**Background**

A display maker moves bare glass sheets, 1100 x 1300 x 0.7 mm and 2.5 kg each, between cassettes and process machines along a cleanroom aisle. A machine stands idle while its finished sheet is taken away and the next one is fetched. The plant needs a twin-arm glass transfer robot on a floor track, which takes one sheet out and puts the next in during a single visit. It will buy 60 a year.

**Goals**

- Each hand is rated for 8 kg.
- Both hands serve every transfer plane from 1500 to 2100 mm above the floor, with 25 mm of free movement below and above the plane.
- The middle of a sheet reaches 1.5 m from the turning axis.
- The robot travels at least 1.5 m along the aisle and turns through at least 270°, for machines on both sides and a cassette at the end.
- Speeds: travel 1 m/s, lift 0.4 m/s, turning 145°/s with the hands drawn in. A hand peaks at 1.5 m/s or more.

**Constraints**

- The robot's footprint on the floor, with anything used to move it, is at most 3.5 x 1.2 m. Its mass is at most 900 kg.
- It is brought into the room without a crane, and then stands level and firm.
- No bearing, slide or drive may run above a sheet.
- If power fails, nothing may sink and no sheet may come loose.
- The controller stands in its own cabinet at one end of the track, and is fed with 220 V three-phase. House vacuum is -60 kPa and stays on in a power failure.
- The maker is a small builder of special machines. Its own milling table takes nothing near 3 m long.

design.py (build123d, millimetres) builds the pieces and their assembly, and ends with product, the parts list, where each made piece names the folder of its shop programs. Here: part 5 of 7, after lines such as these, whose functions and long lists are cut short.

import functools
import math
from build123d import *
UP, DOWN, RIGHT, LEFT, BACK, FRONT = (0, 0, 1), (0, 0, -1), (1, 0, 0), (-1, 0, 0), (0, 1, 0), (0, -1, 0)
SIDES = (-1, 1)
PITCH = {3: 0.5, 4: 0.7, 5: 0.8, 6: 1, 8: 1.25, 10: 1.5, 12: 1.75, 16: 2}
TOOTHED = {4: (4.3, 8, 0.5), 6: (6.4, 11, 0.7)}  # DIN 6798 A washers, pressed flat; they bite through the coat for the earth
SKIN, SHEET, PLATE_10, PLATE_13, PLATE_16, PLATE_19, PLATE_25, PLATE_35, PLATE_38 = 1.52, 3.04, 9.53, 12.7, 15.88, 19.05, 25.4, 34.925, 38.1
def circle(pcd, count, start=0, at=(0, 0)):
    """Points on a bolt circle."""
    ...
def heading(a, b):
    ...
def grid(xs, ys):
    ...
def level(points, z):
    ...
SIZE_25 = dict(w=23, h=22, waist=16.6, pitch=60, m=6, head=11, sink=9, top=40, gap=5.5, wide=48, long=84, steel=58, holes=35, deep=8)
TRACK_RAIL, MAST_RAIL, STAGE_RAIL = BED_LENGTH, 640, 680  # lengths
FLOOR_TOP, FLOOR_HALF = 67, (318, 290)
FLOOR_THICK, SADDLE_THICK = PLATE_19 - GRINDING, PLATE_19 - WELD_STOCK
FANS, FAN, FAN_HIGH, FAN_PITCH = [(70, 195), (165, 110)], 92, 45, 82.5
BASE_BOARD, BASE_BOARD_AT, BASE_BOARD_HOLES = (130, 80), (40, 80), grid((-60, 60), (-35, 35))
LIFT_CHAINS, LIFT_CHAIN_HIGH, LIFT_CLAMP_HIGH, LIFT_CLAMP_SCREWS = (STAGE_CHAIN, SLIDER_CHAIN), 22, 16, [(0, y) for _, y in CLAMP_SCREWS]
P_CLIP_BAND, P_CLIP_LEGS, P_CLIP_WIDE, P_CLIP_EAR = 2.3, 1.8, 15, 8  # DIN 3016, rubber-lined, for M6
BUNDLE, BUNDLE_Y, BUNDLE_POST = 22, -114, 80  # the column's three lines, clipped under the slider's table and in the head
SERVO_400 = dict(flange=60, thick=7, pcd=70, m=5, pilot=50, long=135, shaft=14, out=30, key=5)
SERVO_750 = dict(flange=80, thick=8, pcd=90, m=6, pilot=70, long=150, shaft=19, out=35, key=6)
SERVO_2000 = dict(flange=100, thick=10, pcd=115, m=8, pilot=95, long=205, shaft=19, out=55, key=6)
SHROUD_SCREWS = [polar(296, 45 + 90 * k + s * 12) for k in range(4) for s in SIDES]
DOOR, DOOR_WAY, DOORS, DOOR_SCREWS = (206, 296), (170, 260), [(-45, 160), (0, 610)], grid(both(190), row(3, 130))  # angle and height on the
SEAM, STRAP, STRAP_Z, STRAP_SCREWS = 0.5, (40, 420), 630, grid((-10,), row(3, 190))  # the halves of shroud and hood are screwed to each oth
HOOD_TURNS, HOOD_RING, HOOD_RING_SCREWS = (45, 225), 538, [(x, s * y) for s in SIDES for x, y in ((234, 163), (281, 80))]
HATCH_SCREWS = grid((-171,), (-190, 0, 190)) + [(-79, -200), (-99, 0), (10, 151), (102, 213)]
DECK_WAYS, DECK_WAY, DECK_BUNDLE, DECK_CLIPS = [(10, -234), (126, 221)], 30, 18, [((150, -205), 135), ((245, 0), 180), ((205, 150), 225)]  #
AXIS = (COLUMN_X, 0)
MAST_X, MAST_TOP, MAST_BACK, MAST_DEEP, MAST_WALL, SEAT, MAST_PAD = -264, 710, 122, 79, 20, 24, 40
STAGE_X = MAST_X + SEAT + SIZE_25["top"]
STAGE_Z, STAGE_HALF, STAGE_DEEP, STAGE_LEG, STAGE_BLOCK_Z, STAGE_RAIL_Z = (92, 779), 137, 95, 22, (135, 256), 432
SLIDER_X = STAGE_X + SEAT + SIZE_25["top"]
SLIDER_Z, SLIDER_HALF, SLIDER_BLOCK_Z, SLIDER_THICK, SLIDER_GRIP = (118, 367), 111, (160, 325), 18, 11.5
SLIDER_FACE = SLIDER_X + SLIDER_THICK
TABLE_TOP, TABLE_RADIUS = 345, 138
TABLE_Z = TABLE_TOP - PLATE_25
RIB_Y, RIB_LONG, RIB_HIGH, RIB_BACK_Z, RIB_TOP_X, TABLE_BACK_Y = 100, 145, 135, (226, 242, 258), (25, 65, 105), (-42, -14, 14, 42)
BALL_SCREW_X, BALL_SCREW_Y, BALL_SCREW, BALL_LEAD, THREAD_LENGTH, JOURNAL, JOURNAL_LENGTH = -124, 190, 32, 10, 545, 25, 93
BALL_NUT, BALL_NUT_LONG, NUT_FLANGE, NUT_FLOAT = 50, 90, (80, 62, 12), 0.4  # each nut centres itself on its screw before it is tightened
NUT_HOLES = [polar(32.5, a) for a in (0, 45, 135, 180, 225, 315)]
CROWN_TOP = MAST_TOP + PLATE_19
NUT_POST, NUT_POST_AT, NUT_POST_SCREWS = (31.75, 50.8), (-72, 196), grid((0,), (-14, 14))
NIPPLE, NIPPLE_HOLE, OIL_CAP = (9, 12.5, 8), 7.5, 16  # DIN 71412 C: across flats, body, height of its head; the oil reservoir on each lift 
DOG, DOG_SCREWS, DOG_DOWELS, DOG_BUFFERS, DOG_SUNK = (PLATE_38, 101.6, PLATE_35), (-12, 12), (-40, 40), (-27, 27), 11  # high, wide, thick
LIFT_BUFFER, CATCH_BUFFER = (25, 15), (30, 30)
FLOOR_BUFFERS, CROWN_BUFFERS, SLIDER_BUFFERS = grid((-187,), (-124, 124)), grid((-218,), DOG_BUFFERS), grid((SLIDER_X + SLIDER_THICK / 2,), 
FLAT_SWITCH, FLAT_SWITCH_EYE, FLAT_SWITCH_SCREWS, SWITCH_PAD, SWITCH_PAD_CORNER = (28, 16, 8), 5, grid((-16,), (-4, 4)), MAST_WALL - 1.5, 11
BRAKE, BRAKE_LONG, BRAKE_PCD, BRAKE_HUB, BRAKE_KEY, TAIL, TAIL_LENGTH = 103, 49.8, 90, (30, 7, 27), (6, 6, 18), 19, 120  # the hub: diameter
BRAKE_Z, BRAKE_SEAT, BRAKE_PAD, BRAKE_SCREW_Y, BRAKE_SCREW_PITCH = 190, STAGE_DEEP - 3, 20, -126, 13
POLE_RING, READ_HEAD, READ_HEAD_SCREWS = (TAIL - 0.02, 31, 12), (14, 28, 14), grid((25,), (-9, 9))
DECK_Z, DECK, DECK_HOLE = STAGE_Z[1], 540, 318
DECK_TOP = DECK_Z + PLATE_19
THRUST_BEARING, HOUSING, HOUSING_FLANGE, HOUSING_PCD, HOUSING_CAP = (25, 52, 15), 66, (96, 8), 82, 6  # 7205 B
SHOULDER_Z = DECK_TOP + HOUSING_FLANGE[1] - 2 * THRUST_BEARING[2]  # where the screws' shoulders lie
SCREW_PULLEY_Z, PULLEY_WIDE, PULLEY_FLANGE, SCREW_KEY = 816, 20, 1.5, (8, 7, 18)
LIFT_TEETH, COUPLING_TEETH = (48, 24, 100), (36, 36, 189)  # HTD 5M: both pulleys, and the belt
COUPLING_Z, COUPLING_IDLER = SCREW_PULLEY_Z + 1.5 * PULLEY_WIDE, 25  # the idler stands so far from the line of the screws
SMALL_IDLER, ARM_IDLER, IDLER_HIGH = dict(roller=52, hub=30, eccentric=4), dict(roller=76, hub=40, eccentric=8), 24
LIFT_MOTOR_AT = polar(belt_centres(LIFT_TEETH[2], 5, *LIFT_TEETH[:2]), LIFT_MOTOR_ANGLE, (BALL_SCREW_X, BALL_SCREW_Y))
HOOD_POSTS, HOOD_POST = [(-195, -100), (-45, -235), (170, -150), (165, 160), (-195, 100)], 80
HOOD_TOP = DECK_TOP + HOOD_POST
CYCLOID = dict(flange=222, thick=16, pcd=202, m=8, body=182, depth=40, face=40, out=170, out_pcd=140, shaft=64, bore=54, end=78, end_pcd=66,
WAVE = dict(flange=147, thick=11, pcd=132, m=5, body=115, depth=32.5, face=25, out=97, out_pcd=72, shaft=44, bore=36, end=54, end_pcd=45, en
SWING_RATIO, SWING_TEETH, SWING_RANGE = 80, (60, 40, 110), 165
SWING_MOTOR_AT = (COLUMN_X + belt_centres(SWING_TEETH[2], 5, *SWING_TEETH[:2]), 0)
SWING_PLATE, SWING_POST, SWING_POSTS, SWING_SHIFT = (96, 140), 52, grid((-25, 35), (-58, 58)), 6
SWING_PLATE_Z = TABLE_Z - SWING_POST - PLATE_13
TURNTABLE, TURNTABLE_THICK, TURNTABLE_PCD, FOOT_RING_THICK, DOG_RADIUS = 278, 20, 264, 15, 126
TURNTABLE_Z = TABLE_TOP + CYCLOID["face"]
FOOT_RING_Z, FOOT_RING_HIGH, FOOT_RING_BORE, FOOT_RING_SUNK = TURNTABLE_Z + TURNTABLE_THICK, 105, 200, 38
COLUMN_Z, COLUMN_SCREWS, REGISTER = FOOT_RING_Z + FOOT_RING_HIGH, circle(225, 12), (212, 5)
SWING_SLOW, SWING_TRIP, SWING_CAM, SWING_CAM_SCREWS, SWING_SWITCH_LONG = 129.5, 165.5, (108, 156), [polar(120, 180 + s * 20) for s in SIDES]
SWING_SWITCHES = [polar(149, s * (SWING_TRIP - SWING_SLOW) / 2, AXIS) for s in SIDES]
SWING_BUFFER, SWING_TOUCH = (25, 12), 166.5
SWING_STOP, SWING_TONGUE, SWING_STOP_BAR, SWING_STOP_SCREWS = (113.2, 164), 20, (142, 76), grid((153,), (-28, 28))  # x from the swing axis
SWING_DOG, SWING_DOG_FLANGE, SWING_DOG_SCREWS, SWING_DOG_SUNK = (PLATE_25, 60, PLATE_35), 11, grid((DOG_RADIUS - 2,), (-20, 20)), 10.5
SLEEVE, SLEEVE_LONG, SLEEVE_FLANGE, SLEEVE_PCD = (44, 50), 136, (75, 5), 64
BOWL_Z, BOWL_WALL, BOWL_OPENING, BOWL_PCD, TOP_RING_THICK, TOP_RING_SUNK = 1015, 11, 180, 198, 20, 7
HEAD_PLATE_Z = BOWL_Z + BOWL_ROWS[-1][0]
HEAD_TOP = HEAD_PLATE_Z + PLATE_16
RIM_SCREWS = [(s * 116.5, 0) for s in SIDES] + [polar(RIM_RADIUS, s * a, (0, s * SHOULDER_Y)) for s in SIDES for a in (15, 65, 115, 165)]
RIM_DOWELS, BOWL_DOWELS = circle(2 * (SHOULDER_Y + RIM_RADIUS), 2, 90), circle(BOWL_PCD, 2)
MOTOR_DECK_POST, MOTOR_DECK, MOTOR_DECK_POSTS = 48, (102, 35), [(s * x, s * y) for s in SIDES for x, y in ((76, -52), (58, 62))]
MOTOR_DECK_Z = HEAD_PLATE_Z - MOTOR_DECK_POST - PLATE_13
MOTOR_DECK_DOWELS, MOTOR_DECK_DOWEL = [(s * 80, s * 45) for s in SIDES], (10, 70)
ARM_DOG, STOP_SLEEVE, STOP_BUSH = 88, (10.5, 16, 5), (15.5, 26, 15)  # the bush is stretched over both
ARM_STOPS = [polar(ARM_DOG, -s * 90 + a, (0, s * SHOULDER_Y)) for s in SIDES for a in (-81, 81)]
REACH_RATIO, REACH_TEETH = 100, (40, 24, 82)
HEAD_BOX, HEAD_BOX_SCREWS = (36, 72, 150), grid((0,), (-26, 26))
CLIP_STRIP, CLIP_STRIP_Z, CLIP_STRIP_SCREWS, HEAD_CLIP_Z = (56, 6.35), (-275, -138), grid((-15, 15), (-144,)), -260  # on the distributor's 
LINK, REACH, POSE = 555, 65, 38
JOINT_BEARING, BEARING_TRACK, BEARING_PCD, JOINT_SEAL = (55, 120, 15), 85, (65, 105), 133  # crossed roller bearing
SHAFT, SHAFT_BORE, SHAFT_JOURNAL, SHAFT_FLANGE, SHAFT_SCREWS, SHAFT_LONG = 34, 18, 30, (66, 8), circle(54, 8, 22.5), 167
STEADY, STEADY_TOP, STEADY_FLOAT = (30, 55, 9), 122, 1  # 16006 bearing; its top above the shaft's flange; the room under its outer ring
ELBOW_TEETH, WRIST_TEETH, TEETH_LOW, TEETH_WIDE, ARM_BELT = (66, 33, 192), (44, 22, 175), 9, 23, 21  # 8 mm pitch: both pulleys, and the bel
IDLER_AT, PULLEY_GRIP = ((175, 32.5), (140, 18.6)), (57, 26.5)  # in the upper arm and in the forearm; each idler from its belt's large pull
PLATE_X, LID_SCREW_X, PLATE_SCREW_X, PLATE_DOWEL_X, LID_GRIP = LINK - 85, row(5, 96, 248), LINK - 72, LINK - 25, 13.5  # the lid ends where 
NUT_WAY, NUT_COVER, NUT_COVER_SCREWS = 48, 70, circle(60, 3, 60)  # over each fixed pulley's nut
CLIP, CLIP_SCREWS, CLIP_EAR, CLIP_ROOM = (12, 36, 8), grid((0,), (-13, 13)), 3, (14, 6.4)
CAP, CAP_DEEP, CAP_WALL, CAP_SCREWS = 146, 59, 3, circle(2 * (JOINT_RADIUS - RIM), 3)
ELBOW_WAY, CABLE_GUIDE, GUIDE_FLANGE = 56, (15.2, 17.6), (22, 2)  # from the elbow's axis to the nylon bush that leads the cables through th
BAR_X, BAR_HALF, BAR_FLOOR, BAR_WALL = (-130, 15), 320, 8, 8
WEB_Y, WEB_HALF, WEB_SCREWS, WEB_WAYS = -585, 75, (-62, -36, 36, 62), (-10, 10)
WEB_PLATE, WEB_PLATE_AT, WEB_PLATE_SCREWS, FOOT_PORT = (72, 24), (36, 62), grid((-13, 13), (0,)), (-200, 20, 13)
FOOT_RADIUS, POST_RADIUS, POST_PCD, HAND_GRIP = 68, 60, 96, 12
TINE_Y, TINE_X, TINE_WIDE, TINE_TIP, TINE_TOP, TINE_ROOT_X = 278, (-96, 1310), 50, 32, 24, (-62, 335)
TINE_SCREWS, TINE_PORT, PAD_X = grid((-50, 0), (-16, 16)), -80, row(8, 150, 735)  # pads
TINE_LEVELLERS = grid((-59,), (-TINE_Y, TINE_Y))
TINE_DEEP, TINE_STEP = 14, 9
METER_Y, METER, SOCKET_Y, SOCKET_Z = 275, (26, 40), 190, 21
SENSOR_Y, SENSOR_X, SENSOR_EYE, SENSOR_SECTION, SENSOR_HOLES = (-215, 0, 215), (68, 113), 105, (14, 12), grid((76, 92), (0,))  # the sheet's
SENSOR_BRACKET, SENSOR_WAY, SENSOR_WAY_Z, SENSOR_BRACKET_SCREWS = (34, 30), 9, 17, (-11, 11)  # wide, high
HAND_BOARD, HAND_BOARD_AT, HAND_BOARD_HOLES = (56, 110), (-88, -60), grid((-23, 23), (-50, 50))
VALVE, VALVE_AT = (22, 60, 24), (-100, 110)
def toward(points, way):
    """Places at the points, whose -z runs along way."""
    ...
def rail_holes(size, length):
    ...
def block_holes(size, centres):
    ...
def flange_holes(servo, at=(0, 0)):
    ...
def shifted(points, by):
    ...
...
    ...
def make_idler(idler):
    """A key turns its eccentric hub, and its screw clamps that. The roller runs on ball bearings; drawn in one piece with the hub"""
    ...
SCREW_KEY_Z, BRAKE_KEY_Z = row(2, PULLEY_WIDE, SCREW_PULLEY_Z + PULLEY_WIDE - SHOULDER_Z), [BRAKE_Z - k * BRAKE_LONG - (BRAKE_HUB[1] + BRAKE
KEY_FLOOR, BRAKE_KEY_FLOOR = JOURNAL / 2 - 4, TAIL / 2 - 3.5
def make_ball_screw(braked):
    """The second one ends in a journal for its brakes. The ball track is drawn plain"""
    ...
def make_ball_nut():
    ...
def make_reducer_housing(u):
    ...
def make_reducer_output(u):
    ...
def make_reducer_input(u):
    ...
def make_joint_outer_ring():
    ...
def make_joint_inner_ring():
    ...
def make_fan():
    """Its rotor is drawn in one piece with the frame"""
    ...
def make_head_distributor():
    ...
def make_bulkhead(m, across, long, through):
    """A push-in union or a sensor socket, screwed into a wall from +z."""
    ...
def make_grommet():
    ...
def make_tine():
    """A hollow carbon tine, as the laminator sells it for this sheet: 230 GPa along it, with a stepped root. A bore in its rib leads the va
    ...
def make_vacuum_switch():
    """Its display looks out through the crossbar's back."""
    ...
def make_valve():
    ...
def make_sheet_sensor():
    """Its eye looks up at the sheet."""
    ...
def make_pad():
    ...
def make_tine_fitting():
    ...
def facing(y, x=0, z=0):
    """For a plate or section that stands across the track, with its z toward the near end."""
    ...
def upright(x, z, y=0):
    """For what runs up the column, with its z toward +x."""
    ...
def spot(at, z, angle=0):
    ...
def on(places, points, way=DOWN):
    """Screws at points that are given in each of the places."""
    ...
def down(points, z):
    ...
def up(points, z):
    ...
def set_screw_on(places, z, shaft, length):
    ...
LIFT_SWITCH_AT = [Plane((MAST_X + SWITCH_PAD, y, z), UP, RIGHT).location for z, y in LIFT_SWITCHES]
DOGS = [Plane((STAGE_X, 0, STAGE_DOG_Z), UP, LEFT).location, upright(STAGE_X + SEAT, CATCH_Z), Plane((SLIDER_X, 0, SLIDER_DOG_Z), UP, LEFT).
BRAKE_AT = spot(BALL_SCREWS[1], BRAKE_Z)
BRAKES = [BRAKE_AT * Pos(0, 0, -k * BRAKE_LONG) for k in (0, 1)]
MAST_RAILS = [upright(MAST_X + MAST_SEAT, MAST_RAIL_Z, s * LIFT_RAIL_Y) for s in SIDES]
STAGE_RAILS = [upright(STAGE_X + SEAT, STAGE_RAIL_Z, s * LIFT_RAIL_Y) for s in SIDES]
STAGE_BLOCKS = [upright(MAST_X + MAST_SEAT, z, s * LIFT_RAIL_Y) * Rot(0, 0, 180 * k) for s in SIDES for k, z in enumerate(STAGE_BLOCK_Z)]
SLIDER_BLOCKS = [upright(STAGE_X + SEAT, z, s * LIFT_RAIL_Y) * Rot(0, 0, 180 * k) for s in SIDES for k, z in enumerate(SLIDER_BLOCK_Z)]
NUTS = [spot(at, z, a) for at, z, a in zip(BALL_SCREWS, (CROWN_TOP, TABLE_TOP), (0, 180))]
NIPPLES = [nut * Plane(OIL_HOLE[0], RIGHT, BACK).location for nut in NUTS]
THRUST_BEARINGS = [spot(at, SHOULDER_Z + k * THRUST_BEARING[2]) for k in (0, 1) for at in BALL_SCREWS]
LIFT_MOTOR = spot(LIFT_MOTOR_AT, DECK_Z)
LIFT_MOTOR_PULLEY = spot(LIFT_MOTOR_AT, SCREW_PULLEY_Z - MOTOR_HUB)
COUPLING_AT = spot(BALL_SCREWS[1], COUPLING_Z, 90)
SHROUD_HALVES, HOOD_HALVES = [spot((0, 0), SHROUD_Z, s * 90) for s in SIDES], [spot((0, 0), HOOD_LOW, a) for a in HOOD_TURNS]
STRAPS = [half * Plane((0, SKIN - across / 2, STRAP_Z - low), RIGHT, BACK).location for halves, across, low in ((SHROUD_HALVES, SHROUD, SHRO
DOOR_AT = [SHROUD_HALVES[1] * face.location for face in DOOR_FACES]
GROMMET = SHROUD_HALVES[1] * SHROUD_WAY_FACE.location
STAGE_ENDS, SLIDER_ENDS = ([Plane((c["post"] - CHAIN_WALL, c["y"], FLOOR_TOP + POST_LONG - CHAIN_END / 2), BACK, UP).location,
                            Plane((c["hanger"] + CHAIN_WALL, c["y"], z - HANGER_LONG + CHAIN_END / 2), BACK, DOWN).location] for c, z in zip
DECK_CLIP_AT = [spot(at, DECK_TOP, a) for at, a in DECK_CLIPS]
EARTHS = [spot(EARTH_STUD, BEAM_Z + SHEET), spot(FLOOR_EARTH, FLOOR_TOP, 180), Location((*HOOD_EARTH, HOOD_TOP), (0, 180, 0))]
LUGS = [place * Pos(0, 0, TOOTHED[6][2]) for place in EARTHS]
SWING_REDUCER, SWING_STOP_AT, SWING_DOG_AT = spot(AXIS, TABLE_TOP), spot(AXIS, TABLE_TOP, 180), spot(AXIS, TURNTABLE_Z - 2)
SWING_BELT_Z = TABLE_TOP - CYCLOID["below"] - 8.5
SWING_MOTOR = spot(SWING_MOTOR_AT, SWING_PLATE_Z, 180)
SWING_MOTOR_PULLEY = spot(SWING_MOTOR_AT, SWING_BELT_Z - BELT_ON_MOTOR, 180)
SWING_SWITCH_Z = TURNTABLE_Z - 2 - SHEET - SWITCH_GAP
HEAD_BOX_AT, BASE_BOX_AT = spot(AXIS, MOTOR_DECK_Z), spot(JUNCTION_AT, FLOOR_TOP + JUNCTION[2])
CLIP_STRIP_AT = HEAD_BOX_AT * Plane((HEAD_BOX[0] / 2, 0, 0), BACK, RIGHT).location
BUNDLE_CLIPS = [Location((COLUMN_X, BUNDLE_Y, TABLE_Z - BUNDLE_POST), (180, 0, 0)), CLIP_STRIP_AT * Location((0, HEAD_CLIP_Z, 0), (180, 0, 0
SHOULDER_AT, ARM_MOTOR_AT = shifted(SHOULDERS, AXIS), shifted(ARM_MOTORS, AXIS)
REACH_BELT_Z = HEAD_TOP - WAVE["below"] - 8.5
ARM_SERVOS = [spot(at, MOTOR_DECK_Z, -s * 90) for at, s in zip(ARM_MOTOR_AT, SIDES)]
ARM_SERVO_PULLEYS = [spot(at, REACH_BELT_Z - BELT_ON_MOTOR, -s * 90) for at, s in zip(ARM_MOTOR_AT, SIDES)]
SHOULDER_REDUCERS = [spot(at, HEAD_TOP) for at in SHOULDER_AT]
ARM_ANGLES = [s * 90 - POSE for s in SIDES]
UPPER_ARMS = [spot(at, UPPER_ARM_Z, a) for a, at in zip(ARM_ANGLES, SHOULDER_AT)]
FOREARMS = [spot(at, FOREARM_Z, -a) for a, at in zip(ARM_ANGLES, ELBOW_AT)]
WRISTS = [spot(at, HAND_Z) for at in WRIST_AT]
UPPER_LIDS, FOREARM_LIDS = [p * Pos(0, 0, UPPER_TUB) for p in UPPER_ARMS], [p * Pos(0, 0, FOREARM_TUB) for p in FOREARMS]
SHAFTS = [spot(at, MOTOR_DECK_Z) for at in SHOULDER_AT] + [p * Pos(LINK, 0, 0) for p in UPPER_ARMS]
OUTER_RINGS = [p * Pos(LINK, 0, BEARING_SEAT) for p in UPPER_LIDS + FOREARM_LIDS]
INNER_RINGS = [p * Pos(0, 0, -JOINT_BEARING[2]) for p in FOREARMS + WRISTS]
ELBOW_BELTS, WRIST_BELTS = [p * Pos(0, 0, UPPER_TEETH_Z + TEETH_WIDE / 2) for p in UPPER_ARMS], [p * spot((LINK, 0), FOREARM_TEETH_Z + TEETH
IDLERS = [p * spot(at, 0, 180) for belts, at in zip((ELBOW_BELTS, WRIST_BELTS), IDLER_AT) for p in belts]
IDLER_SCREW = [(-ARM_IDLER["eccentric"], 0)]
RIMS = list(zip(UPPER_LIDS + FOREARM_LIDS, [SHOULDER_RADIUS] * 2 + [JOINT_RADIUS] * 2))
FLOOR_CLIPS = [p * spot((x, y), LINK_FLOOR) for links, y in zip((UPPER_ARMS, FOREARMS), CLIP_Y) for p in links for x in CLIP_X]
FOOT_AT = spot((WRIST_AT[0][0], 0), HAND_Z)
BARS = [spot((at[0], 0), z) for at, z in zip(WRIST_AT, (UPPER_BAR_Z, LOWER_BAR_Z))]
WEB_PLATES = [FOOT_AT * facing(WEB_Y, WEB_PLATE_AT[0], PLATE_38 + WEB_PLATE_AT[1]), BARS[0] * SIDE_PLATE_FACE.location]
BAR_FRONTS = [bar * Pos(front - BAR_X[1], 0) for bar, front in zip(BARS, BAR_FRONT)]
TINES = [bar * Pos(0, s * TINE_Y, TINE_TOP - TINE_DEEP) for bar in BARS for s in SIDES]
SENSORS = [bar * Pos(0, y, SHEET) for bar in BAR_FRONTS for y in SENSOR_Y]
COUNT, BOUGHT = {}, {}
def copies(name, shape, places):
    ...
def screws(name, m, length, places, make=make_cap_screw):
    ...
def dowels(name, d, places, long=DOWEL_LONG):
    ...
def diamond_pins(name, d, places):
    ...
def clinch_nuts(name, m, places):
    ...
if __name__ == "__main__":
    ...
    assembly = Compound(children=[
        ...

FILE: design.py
        *screws("Lift clamp screw", 4, 35, on(STAGE_ENDS + SLIDER_ENDS, [(x, LIFT_CLAMP_HIGH, y) for x, y in LIFT_CLAMP_SCREWS], FRONT)),  # Lift clamp screw
        *copies("Fan", make_fan(), down(FANS, FLOOR_TOP)),  # Fan
        *screws("Fan screw", 4, 55, down(FAN_SCREWS, FLOOR_TOP + FAN_HIGH)),  # Fan screw
        *copies("Base standoff", make_standoff(3, 5.5, 6, 6), down(shifted(BASE_BOARD_HOLES, BASE_BOARD_AT), FLOOR_TOP)),  # Base standoff

        spot(BASE_BOARD_AT, FLOOR_TOP + 6) * make_base_board(),  # Base board-1
        *screws("Base board screw", 3, 6, down(shifted(BASE_BOARD_HOLES, BASE_BOARD_AT), FLOOR_TOP + 7.6)),  # Base board screw
        *copies("Shroud ring", make_shroud_ring(), [half * Pos(0, 0, -SHEET) for half in SHROUD_HALVES]),  # Shroud ring
        SHROUD_HALVES[0] * make_shroud_front(),  # Shroud front-1
        SHROUD_HALVES[1] * make_shroud_rear(),  # Shroud rear-1
        *copies("Seam strap", make_seam_strap(), STRAPS),  # Seam strap
        *clinch_nuts("Seam nut", 4, on(STRAPS, level(STRAP_SCREWS, SKIN))),  # Seam nut
        *copies("Seam washer", make_toothed_washer(4), on(STRAPS, level(STRAP_SCREWS, -SKIN), UP)),  # Seam washer
        *screws("Seam screw", 4, 6, on(STRAPS, level(STRAP_SCREWS, -SKIN - TOOTHED[4][2]), UP), make_button_screw),  # Seam screw
        GROMMET * make_grommet(),  # Grommet-1
        *clinch_nuts("Door nut", 4, on(DOOR_AT, level(DOOR_SCREWS, -SKIN), UP)),  # Door nut
        *copies("Service door", make_service_door(), DOOR_AT),  # Service door
        *copies("Door washer", make_toothed_washer(4), on(DOOR_AT, level(DOOR_SCREWS, SKIN))),  # Door washer
        *screws("Door screw", 4, 6, on(DOOR_AT, level(DOOR_SCREWS, SKIN + TOOTHED[4][2])), make_button_screw),  # Door screw
        *copies("Shroud washer", make_toothed_washer(6), down(SHROUD_SCREWS, FLOOR_TOP + SHEET)),  # Shroud washer
        *screws("Shroud screw", 6, 12, down(SHROUD_SCREWS, FLOOR_TOP + SHEET + TOOTHED[6][2]), make_button_screw),  # Shroud screw
        # Mast
        upright(MAST_X, FLOOR_TOP) * make_mast(),  # Mast-1
        *dowels("Mast dowel", 6, down(MAST_DOWELS, FLOOR_TOP)),  # Mast dowel
        *screws("Mast screw", 10, 40, up(MAST_FOOT, FLOOR_TOP - FLOOR_THICK)),  # Mast screw
        *copies("Mast rail", make_rail(SIZE_25, MAST_RAIL), MAST_RAILS),  # Mast rail
        *screws("Mast rail screw", 6, 25, on(MAST_RAILS, level(grid(rail_holes(SIZE_25, MAST_RAIL), (0,)), SIZE_25["h"] - SIZE_25["sink"]))),  # Mast rail screw
        *copies("Floor buffer", make_buffer(*LIFT_BUFFER, 6, 12), down(FLOOR_BUFFERS, FLOOR_TOP)),  # Floor buffer
        spot(NUT_POST_AT, FLOOR_TOP) * make_nut_post(),  # Nut post-1
        *screws("Nut post screw", 8, 35, up(NUT_POST_HOLES, FLOOR_TOP - FLOOR_THICK)),  # Nut post screw
        Pos(0, 0, MAST_TOP) * make_crown(),  # Crown-1
        *dowels("Crown dowel", 6, down(MAST_DOWELS, MAST_TOP)),  # Crown dowel
        *screws("Crown screw", 8, 35, down(MAST_FOOT + NUT_POST_HOLES, CROWN_TOP)),  # Crown screw
        *copies("Crown buffer", make_buffer(*LIFT_BUFFER, 6, 12), up(CROWN_BUFFERS, MAST_TOP)),  # Crown buffer
        *copies("Lift limit switch", make_flat_switch(), LIFT_SWITCH_AT),  # Lift limit switch
        *screws("Lift switch screw", 3, 12, on(LIFT_SWITCH_AT, level(FLAT_SWITCH_SCREWS, FLAT_SWITCH[2] - 3.5))),  # Lift switch screw
        NUTS[0] * make_ball_nut(),  # First ball nut-1
        NUTS[1] * make_ball_nut(),  # Second ball nut-1
        *screws("Ball nut screw", 8, 30, on(NUTS, level(NUT_HOLES, NUT_FLANGE[2]))),  # Ball nut screw
        *copies("Grease nipple", make_grease_nipple(), NIPPLES),  # Grease nipple
        # Middle stage and lift drive
        *copies("Stage block", make_rail_block(SIZE_25, OIL_CAP), STAGE_BLOCKS),  # Stage block
        upright(STAGE_X, STAGE_Z[0]) * make_stage_frame(),  # Stage frame-1
        *screws("Stage block screw", 6, 20, on(STAGE_BLOCKS, level(block_holes(SIZE_25, [(0, 0)]), SIZE_25["top"] + 13))),  # Stage block screw
        *copies("Stage rail", make_rail(SIZE_25, STAGE_RAIL), STAGE_RAILS),  # Stage rail
        *screws("Stage rail screw", 6, 25, on(STAGE_RAILS, level(grid(rail_holes(SIZE_25, STAGE_RAIL), (0,)), SIZE_25["h"] - SIZE_25["sink"]))),  # Stage rail screw
        *copies("Stop dog", make_stop_dog(), DOGS),  # Stop dog
        *dowels("Dog dowel", DOG_DOWEL[0], on(DOGS, level(grid((0,), DOG_DOWELS), 0)), DOG_DOWEL[1]),  # Dog dowel
        *screws("Dog screw", 10, 40, on(DOGS, level(grid((0,), DOG_SCREWS), DOG[2] - DOG_SUNK))),  # Dog screw
        *copies("Catch buffer", make_buffer(*CATCH_BUFFER, 8, 12), on(DOGS[1:2], [(DOG[0] / 2, y, DOG[2] / 2) for y in DOG_BUFFERS], LEFT)),  # Catch buffer
        BRAKE_AT * make_brake_bracket(),  # Brake bracket-1
        *screws("Brake bracket screw", 6, 35, toward([(STAGE_X + BRAKE_SEAT + BRAKE_PAD, BRAKE_SCREW_Y, BRAKE_Z + z) for z in BRAKE_SCREWS_Z], LEFT)),  # Brake bracket screw
        *copies("Screw brake", make_brake(), BRAKES),  # Screw brake
        *copies("Screw brake rotor", make_brake_rotor(), BRAKES),  # Screw brake rotor
        *screws("Brake screw", 5, 110, on(BRAKES[1:], level(BRAKE_HOLES, -BRAKE_LONG), UP)),  # Brake screw
        *copies("Brake key", make_key(*BRAKE_KEY), [Pos(BALL_SCREW_X + BRAKE_KEY_FLOOR, -BALL_SCREW_Y, z) for z in BRAKE_KEY_Z]),  # Brake key
        spot(BALL_SCREWS[1], SHOULDER_Z - THREAD_LENGTH - POLE_RING[2]) * make_ring(*POLE_RING),  # Pole ring-1
        BRAKE_AT * Pos(0, 0, PLATE_25) * make_read_head(),  # Read head-1
        *screws("Read head screw", 3, 16, on([BRAKE_AT], level(READ_HEAD_SCREWS, PLATE_25 + READ_HEAD[2] - 3.5))),  # Read head screw
        Pos(0, 0, DECK_Z) * make_deck(),  # Deck-1
        *dowels("Deck dowel", 6, down(DECK_DOWELS, DECK_Z)),  # Deck dowel
        *screws("Deck screw", 8, 35, down(DECK_SCREWS, DECK_TOP)),  # Deck screw
        spot(BALL_SCREWS[0], SHOULDER_Z) * make_ball_screw(False),  # First ball screw-1
        spot(BALL_SCREWS[1], SHOULDER_Z) * make_ball_screw(True),  # Second ball screw-1
        *copies("Bearing housing", make_bearing_housing(), down(BALL_SCREWS, DECK_TOP)),  # Bearing housing
        *copies("Thrust outer ring", make_outer_ring(*THRUST_BEARING), THRUST_BEARINGS),  # Thrust outer ring
        *copies("Thrust inner ring", make_inner_ring(*THRUST_BEARING), THRUST_BEARINGS),  # Thrust inner ring
        *copies("Bearing cap", make_bearing_cap(), down(BALL_SCREWS, COLLAR_Z)),  # Bearing cap
        *screws("Bearing cap screw", 6, 25, down([p for at in BALL_SCREWS for p in circle(HOUSING_PCD, 4, 0, at)], COLLAR_Z + HOUSING_CAP), make_button_screw),  # Bearing cap screw
        spot(BALL_SCREWS[0], COLLAR_Z) * make_short_collar(),  # Short collar-1
        spot(BALL_SCREWS[1], COLLAR_Z) * make_long_collar(),  # Long collar-1
        *copies("Screw key", make_key(*SCREW_KEY), [Pos(x + KEY_FLOOR, y, SHOULDER_Z + z) for k, (x, y) in enumerate(BALL_SCREWS) for z in SCREW_KEY_Z[k:]]),  # Screw key
        spot(BALL_SCREWS[0], SCREW_PULLEY_Z) * make_screw_pulley(LIFT_TEETH[0]),  # Lift pulley-1
        spot(BALL_SCREWS[0], SCREW_PULLEY_Z + PULLEY_WIDE) * make_screw_pulley(COUPLING_TEETH[0]),  # Coupling pulley-1
        spot(BALL_SCREWS[1], SCREW_PULLEY_Z + PULLEY_WIDE) * make_screw_pulley(COUPLING_TEETH[1], False),  # Open coupling pulley-1
        *copies("Lock nut", make_lock_nut(), down(BALL_SCREWS, SCREW_PULLEY_Z + 2 * PULLEY_WIDE)),  # Lock nut
        COUPLING_AT * make_idler_belt(COUPLING_TEETH, 2 * BALL_SCREW_Y, SMALL_IDLER, (BALL_SCREW_Y, COUPLING_IDLER), 5, 15),  # Coupling belt-1
        spot(COUPLING_SCREW, DECK_TOP) * make_idler_post(),  # Idler post-1
        COUPLING_AT * Pos(BALL_SCREW_Y, COUPLING_IDLER) * make_idler(SMALL_IDLER),  # Coupling idler-1
        *screws("Coupling idler screw", 8, 75, down([COUPLING_SCREW], COUPLING_Z + IDLER_HIGH / 2)),  # Coupling idler screw
        spot(BALL_SCREWS[0], SCREW_PULLEY_Z + PULLEY_WIDE / 2, heading(BALL_SCREWS[0], LIFT_MOTOR_AT)) * make_two_pulley_belt(*LIFT_TEETH),  # Lift belt-1
        LIFT_MOTOR * make_servo_case(SERVO_2000),  # Lift motor-1
        LIFT_MOTOR * make_servo_shaft(SERVO_2000),  # Lift motor shaft-1
        *screws("Lift motor screw", 8, 40, on([LIFT_MOTOR], level(flange_holes(SERVO_2000), -SERVO_2000["thick"]), UP)),  # Lift motor screw
        *copies("Lift motor nut", make_flange_nut(8), on([LIFT_MOTOR], level(flange_holes(SERVO_2000), PLATE_19))),  # Lift motor nut
        LIFT_MOTOR_PULLEY * make_motor_pulley(LIFT_TEETH[1], SERVO_2000),  # Lift motor pulley-1
        *screws("Lift set screw", 5, 6, set_screw_on([LIFT_MOTOR_PULLEY], MOTOR_HUB / 2, SERVO_2000["shaft"], 6), make_set_screw),  # Lift set screw
        *copies("Deck clip", make_p_clip(DECK_BUNDLE), DECK_CLIP_AT),  # Deck clip
        *screws("Deck clip screw", 6, 12, down(DECK_CLIP_SCREWS, DECK_TOP + P_CLIP_LEGS), make_button_screw),  # Deck clip screw
        *copies("Hood post", make_standoff(8, 17, HOOD_POST, 14), down(HOOD_POSTS, DECK_TOP)),  # Hood post
        *copies("Hood half", make_hood_half(), HOOD_HALVES),  # Hood half
        *copies("Hood ring", make_hood_ring(), [spot((0, 0), HOOD_TOP, a) for a in HOOD_TURNS]),  # Hood ring
        *clinch_nuts("Hood ring nut", 4, up(HOOD_TOP_HOLES, HOOD_TOP - SHEET)),  # Hood ring nut
        *copies("Hood ring washer", make_toothed_washer(4), down(HOOD_TOP_HOLES, HOOD_TOP + SHEET)),  # Hood ring washer
        *screws("Hood ring screw", 4, 10, down(HOOD_TOP_HOLES, HOOD_TOP + SHEET + TOOTHED[4][2]), make_button_screw),  # Hood ring screw
        Pos(0, 0, HOOD_TOP) * make_hood_top(),  # Hood top-1
        *clinch_nuts("Hatch nut", 4, up(HATCH_SCREWS, HOOD_TOP)),  # Hatch nut
        EARTHS[2] * Pos(0, 0, -SHEET) * make_earth_stud(),  # Earth stud-1
        LUGS[2] * Pos(0, 0, 1) * make_nut(6),  # Earth nut-1
        Pos(0, 0, HOOD_TOP + SHEET) * make_hood_hatch(),  # Hood hatch-1
        *copies("Hatch washer", make_toothed_washer(4), down(HATCH_SCREWS, HOOD_TOP + SHEET + SKIN)),  # Hatch washer
        *screws("Hatch screw", 4, 8, down(HATCH_SCREWS, HOOD_TOP + SHEET + SKIN + TOOTHED[4][2]), make_button_screw),  # Hatch screw
        spot(HOOD_POSTS[0], HOOD_TOP + SHEET) * make_tall_boss(),  # Tall boss-1
        *copies("Short boss", make_short_boss(), down(HOOD_POSTS[1:3], HOOD_TOP + SHEET)),  # Short boss
        *screws("Boss screw", 8, 25, down(HOOD_POSTS[:3], HOOD_TOP + SHEET + 10)),  # Boss screw
        *screws("Hood screw", 8, 16, down(HOOD_POSTS[3:], HOOD_TOP + SHEET), make_button_screw),  # Hood screw
        # Slider and swing drive
        *copies("Slider block", make_rail_block(SIZE_25, OIL_CAP), SLIDER_BLOCKS),  # Slider block
        upright(SLIDER_X, SLIDER_Z[0]) * make_slider_plate(),  # Slider plate-1
        *copies("Slider buffer", make_buffer(*LIFT_BUFFER, 6, 12), down(SLIDER_BUFFERS, SLIDER_Z[1])),  # Slider buffer
        *screws("Slider block screw", 6, 18, on(SLIDER_BLOCKS, level(block_holes(SIZE_25, [(0, 0)]), SIZE_25["top"] + SLIDER_GRIP))),  # Slider block screw
        *copies("Slider rib", make_slider_rib(), [Plane((SLIDER_FACE, s * RIB_Y - PLATE_19 / 2, TABLE_Z), RIGHT, BACK).location for s in SIDES]),  # Slider rib
        Pos(0, 0, TABLE_Z) * make_slider_table(),  # Slider table-1
        *screws("Slider screw", 8, 35, toward([(SLIDER_X, y, z) for z, y in SLIDER_SCREWS], RIGHT)),  # Slider screw
        *screws("Rib screw", 8, 30, down(RIB_TOP_SCREWS, TABLE_TOP - 10)),  # Rib screw
        SWING_STOP_AT * make_swing_stop(),  # Swing stop-1
        *screws("Swing stop screw", 10, 45, on([SWING_STOP_AT], level(SWING_STOP_SCREWS, -PLATE_25), UP)),  # Swing stop screw
        *dowels("Swing stop dowel", DOG_DOWEL[0], on([SWING_STOP_AT], [(SWING_STOP_DOWEL, 0, 0)]), DOG_DOWEL[1]),  # Swing stop dowel
        *copies("Swing limit switch", make_proximity_switch(SWING_SWITCH_LONG), up(SWING_SWITCHES, SWING_SWITCH_Z)),  # Swing limit switch
        *copies("Swing switch nut", make_nut(8, True), down(SWING_SWITCHES, TABLE_TOP)),  # Swing switch nut
        *copies("Bundle post", make_standoff(6, 10, BUNDLE_POST, 10), up([BUNDLE_SCREW], TABLE_Z)),  # Bundle post
        *copies("Bundle clip", make_p_clip(BUNDLE), BUNDLE_CLIPS),  # Bundle clip
        *screws("Bundle clip screw", 6, 10, on(BUNDLE_CLIPS, [(BUNDLE / 2 + P_CLIP_EAR, 0, P_CLIP_LEGS)]), make_button_screw),  # Bundle clip screw
        *copies("Swing buffer", make_buffer(*SWING_BUFFER, 6, 9), [p for s in SIDES for p in on([SWING_STOP_AT], [(DOG_RADIUS, s * SWING_TONGUE / 2, PLATE_25 / 2)], (0, -s, 0))]),  # Swing buffer
        SWING_REDUCER * Rot(0, 0, 15) * make_reducer_housing(CYCLOID),  # Swing reducer housing-1
        SWING_REDUCER * make_reducer_output(CYCLOID),  # Swing reducer output-1
        SWING_REDUCER * make_reducer_input(CYCLOID),  # Swing reducer input-1
        *screws("Swing reducer screw", 8, 35, down(circle(CYCLOID["pcd"], 12, 15, AXIS), TABLE_TOP + CYCLOID["thick"])),  # Swing reducer screw
        spot(AXIS, TABLE_TOP - CYCLOID["below"]) * make_swing_pulley(),  # Swing pulley-1
        *screws("Swing pulley screw", 5, 25, up(circle(CYCLOID["end_pcd"], 6, 0, AXIS), TABLE_TOP - CYCLOID["below"] + 2 - PULLEY_WIDE)),  # Swing pulley screw
        spot(AXIS, SWING_BELT_Z) * make_two_pulley_belt(*SWING_TEETH),  # Swing belt-1
        spot(SWING_MOTOR_AT, SWING_PLATE_Z) * make_swing_motor_plate(),  # Swing motor plate-1
        *copies("Swing spacer", make_ring(6.4, 14, SWING_POST), down(shifted(SWING_POSTS, SWING_MOTOR_AT), TABLE_Z - SWING_POST)),  # Swing spacer
        *screws("Swing spacer screw", 6, 80, up(shifted(SWING_POSTS, SWING_MOTOR_AT), SWING_PLATE_Z)),  # Swing spacer screw
        SWING_MOTOR * make_servo_case(SERVO_750),  # Swing motor-1
        SWING_MOTOR * make_servo_shaft(SERVO_750),  # Swing motor shaft-1
        *screws("Swing motor screw", 6, 20, on([SWING_MOTOR], level(flange_holes(SERVO_750), -SERVO_750["thick"]), UP)),  # Swing motor screw
        SWING_MOTOR_PULLEY * make_motor_pulley(SWING_TEETH[1], SERVO_750),  # Swing motor pulley-1
        *screws("Swing set screw", 5, 6, set_screw_on([SWING_MOTOR_PULLEY], MOTOR_HUB / 2, SERVO_750["shaft"], 6), make_set_screw),  # Swing set screw
        # Column and head
        spot(AXIS, TURNTABLE_Z) * make_turntable(),  # Turntable-1
        *screws("Turntable screw", 8, 35, down(circle(CYCLOID["out_pcd"], 12, 0, AXIS), TURNTABLE_Z + TURNTABLE_THICK + 3)),  # Turntable screw
        SWING_DOG_AT * make_swing_dog(),  # Swing dog-1
        *dowels("Swing dowel", DOG_DOWEL[0], on([SWING_DOG_AT], [(DOG_RADIUS, 0, 5)]), DOG_DOWEL[1]),  # Swing dowel
        *screws("Swing dog screw", 8, 20, on([SWING_DOG_AT], level(SWING_DOG_SCREWS, TURNTABLE_THICK + 2 - SWING_DOG_SUNK))),  # Swing dog screw
        SWING_DOG_AT * make_swing_cam(),  # Swing cam-1
        *screws("Swing cam screw", 5, 10, on([SWING_DOG_AT], level(SWING_CAM_SCREWS, -SHEET), UP), make_button_screw),  # Swing cam screw
        spot(AXIS, TURNTABLE_Z + TURNTABLE_THICK + 3) * make_cable_sleeve(),  # Cable sleeve-1
        *screws("Sleeve screw", 4, 12, down(circle(SLEEVE_PCD, 3, 0, AXIS), TURNTABLE_Z + TURNTABLE_THICK + 3 + SLEEVE_FLANGE[1])),  # Sleeve screw
        spot(AXIS, FOOT_RING_Z) * make_foot_ring(),  # Foot ring-1
        *screws("Foot ring screw", 6, 80, up(shifted(COLUMN_SCREWS, AXIS), FOOT_RING_Z + FOOT_RING_SUNK)),  # Foot ring screw
        spot(AXIS, COLUMN_Z) * make_column(),  # Column-1
        spot(AXIS, BOWL_Z - TOP_RING_THICK) * make_top_ring(),  # Top ring-1
        *screws("Top ring screw", 6, 25, down(shifted(COLUMN_SCREWS, AXIS), BOWL_Z - TOP_RING_SUNK)),  # Top ring screw
        *screws("Column screw", 6, 30, down(circle(TURNTABLE_PCD, 12, 15, AXIS), FOOT_RING_Z + FOOT_RING_THICK)),  # Column screw
        spot(AXIS, BOWL_Z) * make_head_bowl(),  # Head bowl-1
        *dowels("Bowl dowel", 6, down(shifted(BOWL_DOWELS[:1], AXIS), BOWL_Z)),  # Bowl dowel
        *diamond_pins("Bowl diamond pin", 6, [spot(at, BOWL_Z, 90) for at in shifted(BOWL_DOWELS[1:], AXIS)]),  # Bowl diamond pin
        *screws("Bowl screw", 6, 25, down(shifted(BOWL_SCREWS, AXIS), BOWL_Z + BOWL_FLOOR)),  # Bowl screw
        spot(AXIS, HEAD_PLATE_Z) * make_head_plate(),  # Head plate-1
        *dowels("Rim dowel", 4, down(shifted(RIM_DOWELS[:1], AXIS), HEAD_PLATE_Z)),  # Rim dowel
        *diamond_pins("Rim diamond pin", 4, [spot(at, HEAD_PLATE_Z) for at in shifted(RIM_DOWELS[1:], AXIS)]),  # Rim diamond pin
        *copies("Rim washer", make_ring(5.3, 10, 1), down(shifted(RIM_SCREWS, AXIS), HEAD_TOP)),  # Rim washer
        *screws("Rim bolt", 5, 25, down(shifted(RIM_SCREWS, AXIS), HEAD_TOP + 1), make_hexagon_bolt),  # Rim bolt
        *copies("Arm stop sleeve", make_ring(*STOP_SLEEVE), down(shifted(ARM_STOPS, AXIS), HEAD_TOP)),  # Arm stop sleeve
        *screws("Arm stop", 10, 20, down(shifted(ARM_STOPS, AXIS), HEAD_TOP + STOP_SLEEVE[2])),  # Arm stop
        *copies("Arm stop buffer", make_ring(*STOP_BUSH), down(shifted(ARM_STOPS, AXIS), HEAD_TOP)),  # Arm stop buffer
        *copies("Shoulder reducer housing", make_reducer_housing(WAVE), SHOULDER_REDUCERS),  # Shoulder reducer housing
        *copies("Shoulder reducer output", make_reducer_output(WAVE), [p * Rot(0, 0, a) for p, a in zip(SHOULDER_REDUCERS, ARM_ANGLES)]),  # Shoulder reducer output
        *copies("Shoulder reducer input", make_reducer_input(WAVE), SHOULDER_REDUCERS),  # Shoulder reducer input
        *screws("Shoulder reducer screw", 5, 25, on(SHOULDER_REDUCERS, level(circle(WAVE["pcd"], 12), WAVE["thick"]))),  # Shoulder reducer screw
        *copies("Reach pulley", make_reach_pulley(), [spot(at, HEAD_TOP - WAVE["below"]) for at in SHOULDER_AT]),  # Reach pulley

        *screws("Reach pulley screw", 4, 22, on(SHOULDER_REDUCERS, level(circle(WAVE["end_pcd"], 6), 2 - PULLEY_WIDE - WAVE["below"]), UP)),  # Reach pulley screw
        *copies("Reach belt", make_two_pulley_belt(*REACH_TEETH), [spot(a, REACH_BELT_Z, heading(a, b)) for a, b in zip(SHOULDER_AT, ARM_MOTOR_AT)]),  # Reach belt
        spot(AXIS, MOTOR_DECK_Z) * make_motor_deck(),  # Motor deck-1
        *dowels("Motor deck dowel", MOTOR_DECK_DOWEL[0], down(shifted(MOTOR_DECK_DOWELS, AXIS), HEAD_PLATE_Z - MOTOR_DECK_POST / 2), MOTOR_DECK_DOWEL[1]),  # Motor deck dowel
        *copies("Head spacer", make_ring(6.4, 14, MOTOR_DECK_POST), down(shifted(MOTOR_DECK_POSTS, AXIS), MOTOR_DECK_Z + PLATE_13)),  # Head spacer
        *screws("Head spacer screw", 6, 70, up(shifted(MOTOR_DECK_POSTS, AXIS), MOTOR_DECK_Z)),  # Head spacer screw
        *copies("Arm motor", make_servo_case(SERVO_400), ARM_SERVOS),  # Arm motor
        *copies("Arm motor shaft", make_servo_shaft(SERVO_400), ARM_SERVOS),  # Arm motor shaft
        *screws("Arm motor screw", 5, 25, on(ARM_SERVOS, level(flange_holes(SERVO_400), -SERVO_400["thick"]), UP)),  # Arm motor screw
        *copies("Arm motor nut", make_flange_nut(5), on(ARM_SERVOS, level(flange_holes(SERVO_400), PLATE_13))),  # Arm motor nut
        *copies("Arm motor pulley", make_motor_pulley(REACH_TEETH[1], SERVO_400, False), ARM_SERVO_PULLEYS),  # Arm motor pulley
        *screws("Arm set screw", 5, 6, set_screw_on(ARM_SERVO_PULLEYS, MOTOR_HUB / 2, SERVO_400["shaft"], 6), make_set_screw),  # Arm set screw
        HEAD_BOX_AT * make_head_distributor(),  # Head distributor-1
        CLIP_STRIP_AT * make_clip_strip(),  # Clip strip-1
        *screws("Clip strip screw", 4, 16, on([CLIP_STRIP_AT], level(CLIP_STRIP_SCREWS, CLIP_STRIP[1])), make_button_screw),  # Clip strip screw
        *screws("Head distributor screw", 4, 22, on([HEAD_BOX_AT], level(HEAD_BOX_SCREWS, PLATE_13))),  # Head distributor screw
        # Arms: the shoulders' copies come first, then the elbows', then the wrists'
        *copies("Hollow shaft", make_hollow_shaft(), SHAFTS),  # Hollow shaft
        *screws("Shaft screw", 6, 20, on(SHAFTS, level(SHAFT_SCREWS, -SHAFT_FLANGE[1]), UP)),  # Shaft screw
        *copies("Steady inner ring", make_steady_inner_ring(), [p * Pos(0, 0, STEADY_TOP - STEADY[2]) for p in SHAFTS]),  # Steady inner ring
        *copies("Steady outer ring", make_steady_outer_ring(), [p * Pos(0, 0, STEADY_TOP - STEADY[2]) for p in SHAFTS]),  # Steady outer ring
        *copies("Shoulder pulley", make_shoulder_pulley(), [p * Pos(0, 0, STEADY_TOP) for p in SHAFTS[:2]]),  # Shoulder pulley
        *copies("Forearm pulley", make_forearm_pulley(), [p * Pos(0, 0, STEADY_TOP) for p in SHAFTS[2:]]),  # Forearm pulley
        *copies("Pulley nut", make_tensioning_nut(), [p * Pos(0, 0, STEADY_TOP + FIXED_PULLEY_TOP) for p in SHAFTS]),  # Pulley nut
        *copies("Upper arm", make_upper_arm(), UPPER_ARMS),  # Upper arm
        *screws("Upper arm screw", 5, 30, on(UPPER_ARMS, level(circle(WAVE["out_pcd"], 12), SHOULDER_BOSS))),  # Upper arm screw
        *screws("Arm dog", 10, 12, on(UPPER_ARMS, [(-ARM_DOG, 0, 0)], UP)),  # Arm dog
        *copies("Cable guide", make_cable_guide(), [p * Pos(LINK - ELBOW_WAY, 0, 0) for p in UPPER_ARMS]),  # Cable guide
        *copies("Upper arm lid", make_upper_arm_lid(), UPPER_LIDS),  # Upper arm lid
        *copies("Elbow cap", make_elbow_cap(), SHAFTS[2:]),  # Elbow cap
        *screws("Elbow cap screw", 4, 12, on(SHAFTS[2:], level(CAP_SCREWS, -5), UP)),  # Elbow cap screw
        *copies("Forearm", make_forearm(), FOREARMS),  # Forearm
        *copies("Forearm lid", make_forearm_lid(), FOREARM_LIDS),  # Forearm lid
        *copies("Elbow plate", make_elbow_plate(), UPPER_LIDS),  # Elbow plate
        *copies("Wrist plate", make_wrist_plate(), FOREARM_LIDS),  # Wrist plate
        *dowels("Plate dowel", 4, [rim * spot(plate_dowels(radius)[0], 0) for rim, radius in RIMS]),  # Plate dowel
        *diamond_pins("Plate diamond pin", 4, [rim * spot(plate_dowels(radius)[1], 0) for rim, radius in RIMS]),  # Plate diamond pin
        *screws("Plate screw", 5, 25, [rim * spot(at, LID_GRIP) for rim, radius in RIMS for at in plate_screws(radius)]),  # Plate screw
        *screws("Lid screw", 5, 25, [rim * spot(at, LID_GRIP) for rim, radius in RIMS for at in lid_screws(radius)]),  # Lid screw
        *copies("Nut cover", make_nut_cover(), [p * Pos(0, 0, PLATE_19) for p in UPPER_LIDS + FOREARM_LIDS]),  # Nut cover
        *screws("Nut cover screw", 4, 6, on(UPPER_LIDS + FOREARM_LIDS, level(NUT_COVER_SCREWS, PLATE_19 + SKIN)), make_button_screw),  # Nut cover screw
        *copies("Floor clip", make_cable_clip(), FLOOR_CLIPS),  # Floor clip
        *screws("Floor clip screw", 4, 10, on(FLOOR_CLIPS, level(CLIP_SCREWS, CLIP_EAR)), make_button_screw),  # Floor clip screw
        *copies("Elbow belt", make_idler_belt(ELBOW_TEETH, LINK, ARM_IDLER, IDLER_AT[0], 8, ARM_BELT), ELBOW_BELTS),  # Elbow belt
        *copies("Wrist belt", make_idler_belt(WRIST_TEETH, LINK, ARM_IDLER, IDLER_AT[1], 8, ARM_BELT), WRIST_BELTS),  # Wrist belt
        *copies("Idler", make_idler(ARM_IDLER), IDLERS),  # Idler
        *copies("Idler washer", make_ring(8.4, 16, 1.6), on(IDLERS, level(IDLER_SCREW, IDLER_HIGH / 2))),  # Idler washer
        *screws("Idler screw", 8, 40, on(IDLERS, level(IDLER_SCREW, IDLER_HIGH / 2 + 1.6))),  # Idler screw
        *copies("Joint outer ring", make_joint_outer_ring(), OUTER_RINGS),  # Joint outer ring
        *screws("Outer ring screw", 5, 18, on(OUTER_RINGS, level(circle(BEARING_PCD[1], 8, 22.5), JOINT_BEARING[2] - 5.4))),  # Outer ring screw
        *copies("Joint seal", make_joint_seal(), [p * Pos(0, 0, PLATE_19 - BEARING_SEAT) for p in OUTER_RINGS]),  # Joint seal
        *copies("Joint inner ring", make_joint_inner_ring(), INNER_RINGS),  # Joint inner ring
        *copies("Elbow pulley", make_elbow_pulley(), INNER_RINGS[:2]),  # Elbow pulley
        *copies("Wrist pulley", make_wrist_pulley(), INNER_RINGS[2:]),  # Wrist pulley
        *copies("Elbow flange", make_elbow_flange(), [p * Pos(0, 0, -PULLEY_GRIP[0]) for p in INNER_RINGS[:2]]),  # Elbow flange
        *copies("Wrist flange", make_wrist_flange(), [p * Pos(0, 0, -PULLEY_GRIP[1]) for p in INNER_RINGS[2:]]),  # Wrist flange
        *screws("Elbow pulley screw", 5, 65, on(INNER_RINGS[:2], level(circle(BEARING_PCD[0], 8, 22.5), -PULLEY_GRIP[0] - SKIN), UP)),  # Elbow pulley screw
        *screws("Wrist pulley screw", 5, 35, on(INNER_RINGS[2:], level(circle(BEARING_PCD[0], 8, 22.5), -PULLEY_GRIP[1] - CUP_WALL), UP)),  # Wrist pulley screw
        *screws("Inner ring screw", 5, 18, on(FOREARMS, level(circle(BEARING_PCD[0], 8, 22.5), ELBOW_BOSS)) + on(WRISTS, level(circle(BEARING_PCD[0], 8, 22.5), HAND_GRIP))),  # Inner ring screw
        # Hands: the upper one's copies come first
        FOOT_AT * make_bracket_foot(),  # Bracket foot-1
        FOOT_AT * Pos(0, 0, PLATE_38) * make_foot_lid(),  # Foot lid-1
        *screws("Foot lid screw", 4, 8, on([FOOT_AT], level(FOOT_LID_SCREWS, PLATE_38 + SKIN)), make_button_screw),  # Foot lid screw
        FOOT_AT * Pos(0, WEB_MIDDLE, PLATE_38) * make_bracket_web(),  # Bracket web-1
        *copies("Web plate", make_web_plate(), WEB_PLATES),  # Web plate
        *screws("Web plate screw", 3, 6, on(WEB_PLATES, level(WEB_PLATE_SCREWS, SKIN)), make_button_screw),  # Web plate screw
        BARS[0] * make_upper_crossbar(),  # Upper crossbar-1
        *screws("Web screw", 8, 120, on(BARS[:1], level(grid(WEB_SCREWS, (WEB_MIDDLE,)), PLATE_38 - 9))),  # Web screw
        BARS[0] * Pos(0, 0, PLATE_38) * make_upper_bar_lid(),  # Upper bar lid-1
        *screws("Upper lid screw", 4, 8, on(BARS[:1], level(UPPER_LID_SCREWS, PLATE_38 + SKIN)), make_button_screw),  # Upper lid screw
        WRISTS[1] * make_wrist_post(),  # Wrist post-1
        BARS[1] * make_lower_crossbar(),  # Lower crossbar-1
        *screws("Post screw", 6, 20, on(BARS[1:], level(circle(POST_PCD, 6, 0, LOWER_WRIST), BAR_FLOOR))),  # Post screw
        BARS[1] * Pos(0, 0, PLATE_38) * make_lower_bar_lid(),  # Lower bar lid-1
        *screws("Lower lid screw", 4, 8, on(BARS[1:], level(LOWER_LID_SCREWS, PLATE_38 + SKIN)), make_button_screw),  # Lower lid screw
        *copies("Tine", make_tine(), TINES),  # Tine
        *screws("Tine screw", 5, 30, on(TINES, level(TINE_SCREWS, 5.5 - TINE_STEP), UP)),  # Tine screw
        *screws("Tine set screw", 6, 12, on(BARS, level(TINE_LEVELLERS, TINE_TOP + 12)), make_set_screw),  # Tine set screw
        *copies("Vacuum pad", make_pad(), on(TINES, level(grid(PAD_X, (0,)), TINE_DEEP))),  # Vacuum pad
        *copies("Tine fitting", make_tine_fitting(), [p * spot((TINE_PORT, 0), TINE_DEEP, a) for p, a in zip(TINES, (-90, 0, -90, 0))]),  # Tine fitting
        *copies("Vacuum switch", make_vacuum_switch(), [p * Pos(BAR_X[0], s * METER_Y, BAR_FLOOR) for p in BARS for s in SIDES]),  # Vacuum switch
        *copies("Vacuum valve", make_valve(), [p * spot(VALVE_AT, BAR_FLOOR) for p in BARS]),  # Vacuum valve
        *copies("Sensor bracket", make_sensor_bracket(), [p * facing(y + SENSOR_BRACKET[0] / 2) for p in BAR_FRONTS for y in SENSOR_Y]),  # Sensor bracket
        *screws("Sensor bracket screw", 4, 10, on(BAR_FRONTS, [(BAR_X[1] + SHEET, y + v, SENSOR_WAY_Z) for y in SENSOR_Y for v in SENSOR_BRACKET_SCREWS], LEFT), make_button_screw),  # Sensor bracket screw
        *copies("Sheet sensor", make_sheet_sensor(), SENSORS),  # Sheet sensor
        *screws("Sensor screw", 3, 12, on(SENSORS, level(SENSOR_HOLES, SENSOR_SECTION[1] - 3))),  # Sensor screw
        *screws("Module screw", 3, 20, on(BARS, level(METER_SCREWS + VALVE_SCREWS, BAR_FLOOR + 12))),  # Module screw
        *copies("Sensor socket", make_bulkhead(12, 17, 18, False), on(BARS, SOCKETS, RIGHT)),  # Sensor socket
        *copies("Hand standoff", make_standoff(3, 5.5, 6, 6), on(BARS, level(shifted(HAND_BOARD_HOLES, HAND_BOARD_AT), BAR_FLOOR))),  # Hand standoff
        *copies("Hand board", make_hand_board(), [p * spot(HAND_BOARD_AT, BAR_FLOOR + 6) for p in BARS]),  # Hand board
        *screws("Hand board screw", 3, 6, on(BARS, level(shifted(HAND_BOARD_HOLES, HAND_BOARD_AT), BAR_FLOOR + 7.6))),  # Hand board screw
    ])

    # ======== Pieces
    STEEL, STAINLESS, ALUMINIUM, CASTING, SHEET_STEEL = "mild steel S235", "stainless steel 304", "aluminium 6061-T6", "aluminium A356", "steel DC01"
    GREY, DARK, BLACK, BRIGHT, PLATED = "#a3a8a2 paint", "#46444c anodised aluminium", "#121214 paint", "#c9d1d8 stainless steel", "#5e5438 zinc steel"
    MADE = [
        (STEEL, BLACK, "Sleeper", "Track beam", "End beam", "Beam cap", "Rack bed", "Rail bed", "Stop block", "Stand plate", "Stand gusset", "Low stand", "Jack block", "Cable tray", "Connector panel"),
        (STEEL, PLATED, "Bracket plate", "Bracket shelf", "Bracket gusset", "Low bracket", "Low shelf"),
        (STEEL, "zinc steel", "Swing cam"),
        (STAINLESS, BRIGHT, "Large cover", "Large near cap", "Cover rest", "Large far cap", "Small cover", "Small cap"),
        (STEEL, GREY, "Carriage floor", "Carriage cheek", "Drive saddle", "Saddle", "Shock holder", "Chain bracket"),
        (SHEET_STEEL, GREY, "Shroud ring", "Shroud front", "Shroud rear", "Seam strap", "Service door", "Hood half", "Hood ring", "Hood top", "Hood hatch", "Cable duct"),
        (CASTING, GREY, "Mast", "Stage frame", "Head bowl", "Upper arm", "Forearm"),
        (ALUMINIUM, GREY, "Foot ring", "Column", "Top ring", "Head plate", "Upper arm lid", "Forearm lid", "Elbow plate", "Wrist plate", "Tall boss", "Short boss"),
        (ALUMINIUM, "aluminium", "Cable post", "Chain hanger", "Nut post", "Crown", "Deck", "Idler post", "Slider plate", "Slider rib", "Slider table", "Swing motor plate", "Turntable", "Motor deck", "Clip strip", "Brake bracket", "Wrist flange"),
        ("steel C45", "blackened steel", "Bearing housing", "Bearing cap", "Short collar", "Long collar", "Stop dog", "Swing stop", "Swing dog"),
        ("alloy steel 42CrMo4", "blackened steel", "Hollow shaft"),  # from bar that is sold quenched and tempered, +QT, 28 to 32 HRC
        ("aluminium 7075-T6", "aluminium", "Swing pulley", "Reach pulley", "Shoulder pulley", "Forearm pulley", "Elbow pulley", "Wrist pulley"),
        (ALUMINIUM, DARK, "Bracket foot", "Bracket web", "Upper crossbar", "Lower crossbar", "Wrist post"),
        ("aluminium 5052-H32", DARK, "Foot lid", "Upper bar lid", "Lower bar lid", "Sensor bracket"),
        ("aluminium 5052-H32", "aluminium", "Elbow flange", "Web plate"),
        ("aluminium 5052-H32", GREY, "Nut cover"),
        ("acetal (POM)", "white plastic", "Cable sleeve"),
        ("PA12", "black plastic", "Cable clamp", "Stage clamp", "Slider clamp", "Cable guide", "Pinion guard"),
        ("PA12", GREY, "Elbow cap"),
        ("FR4", "green", "Base board", "Hand board"),
    ]
    pieces = {name: {"folder": name.lower().replace(" ", "_"), "material": material, "finish": finish} for material, finish, *names in MADE for name in names} | BOUGHT

    def threads(m, points, way, length, male=False, pitch=None):
        return [{"male": male, "d": m, "pitch": pitch or PITCH[m], "from": p, "to": tuple(Vector(p) + Vector(way) * length)} for p in points]

    def stud(m, length, z=0, pitch=None):
        return threads(m, [(0, 0, z)], DOWN, length, True, pitch)

    def buy(what, material, finish, parts):
        """Each part of a bought unit: its grams, or its grams and threads."""
        for name, data in parts.items():
            grams, tapped = data if isinstance(data, tuple) else (data, None)
            pieces[name] = {"bought": what, "material": material, "finish": finish, "grams": grams} | ({"threads": tapped} if tapped else {})

    def block_threads(size):
        return threads(size["m"], level(block_holes(size, [(0, 0)]), size["top"]), DOWN, size["deep"])

    def hub_thread(m, shaft, wall, z):
        return threads(m, [(0, shaft / 2, z)], BACK, wall)
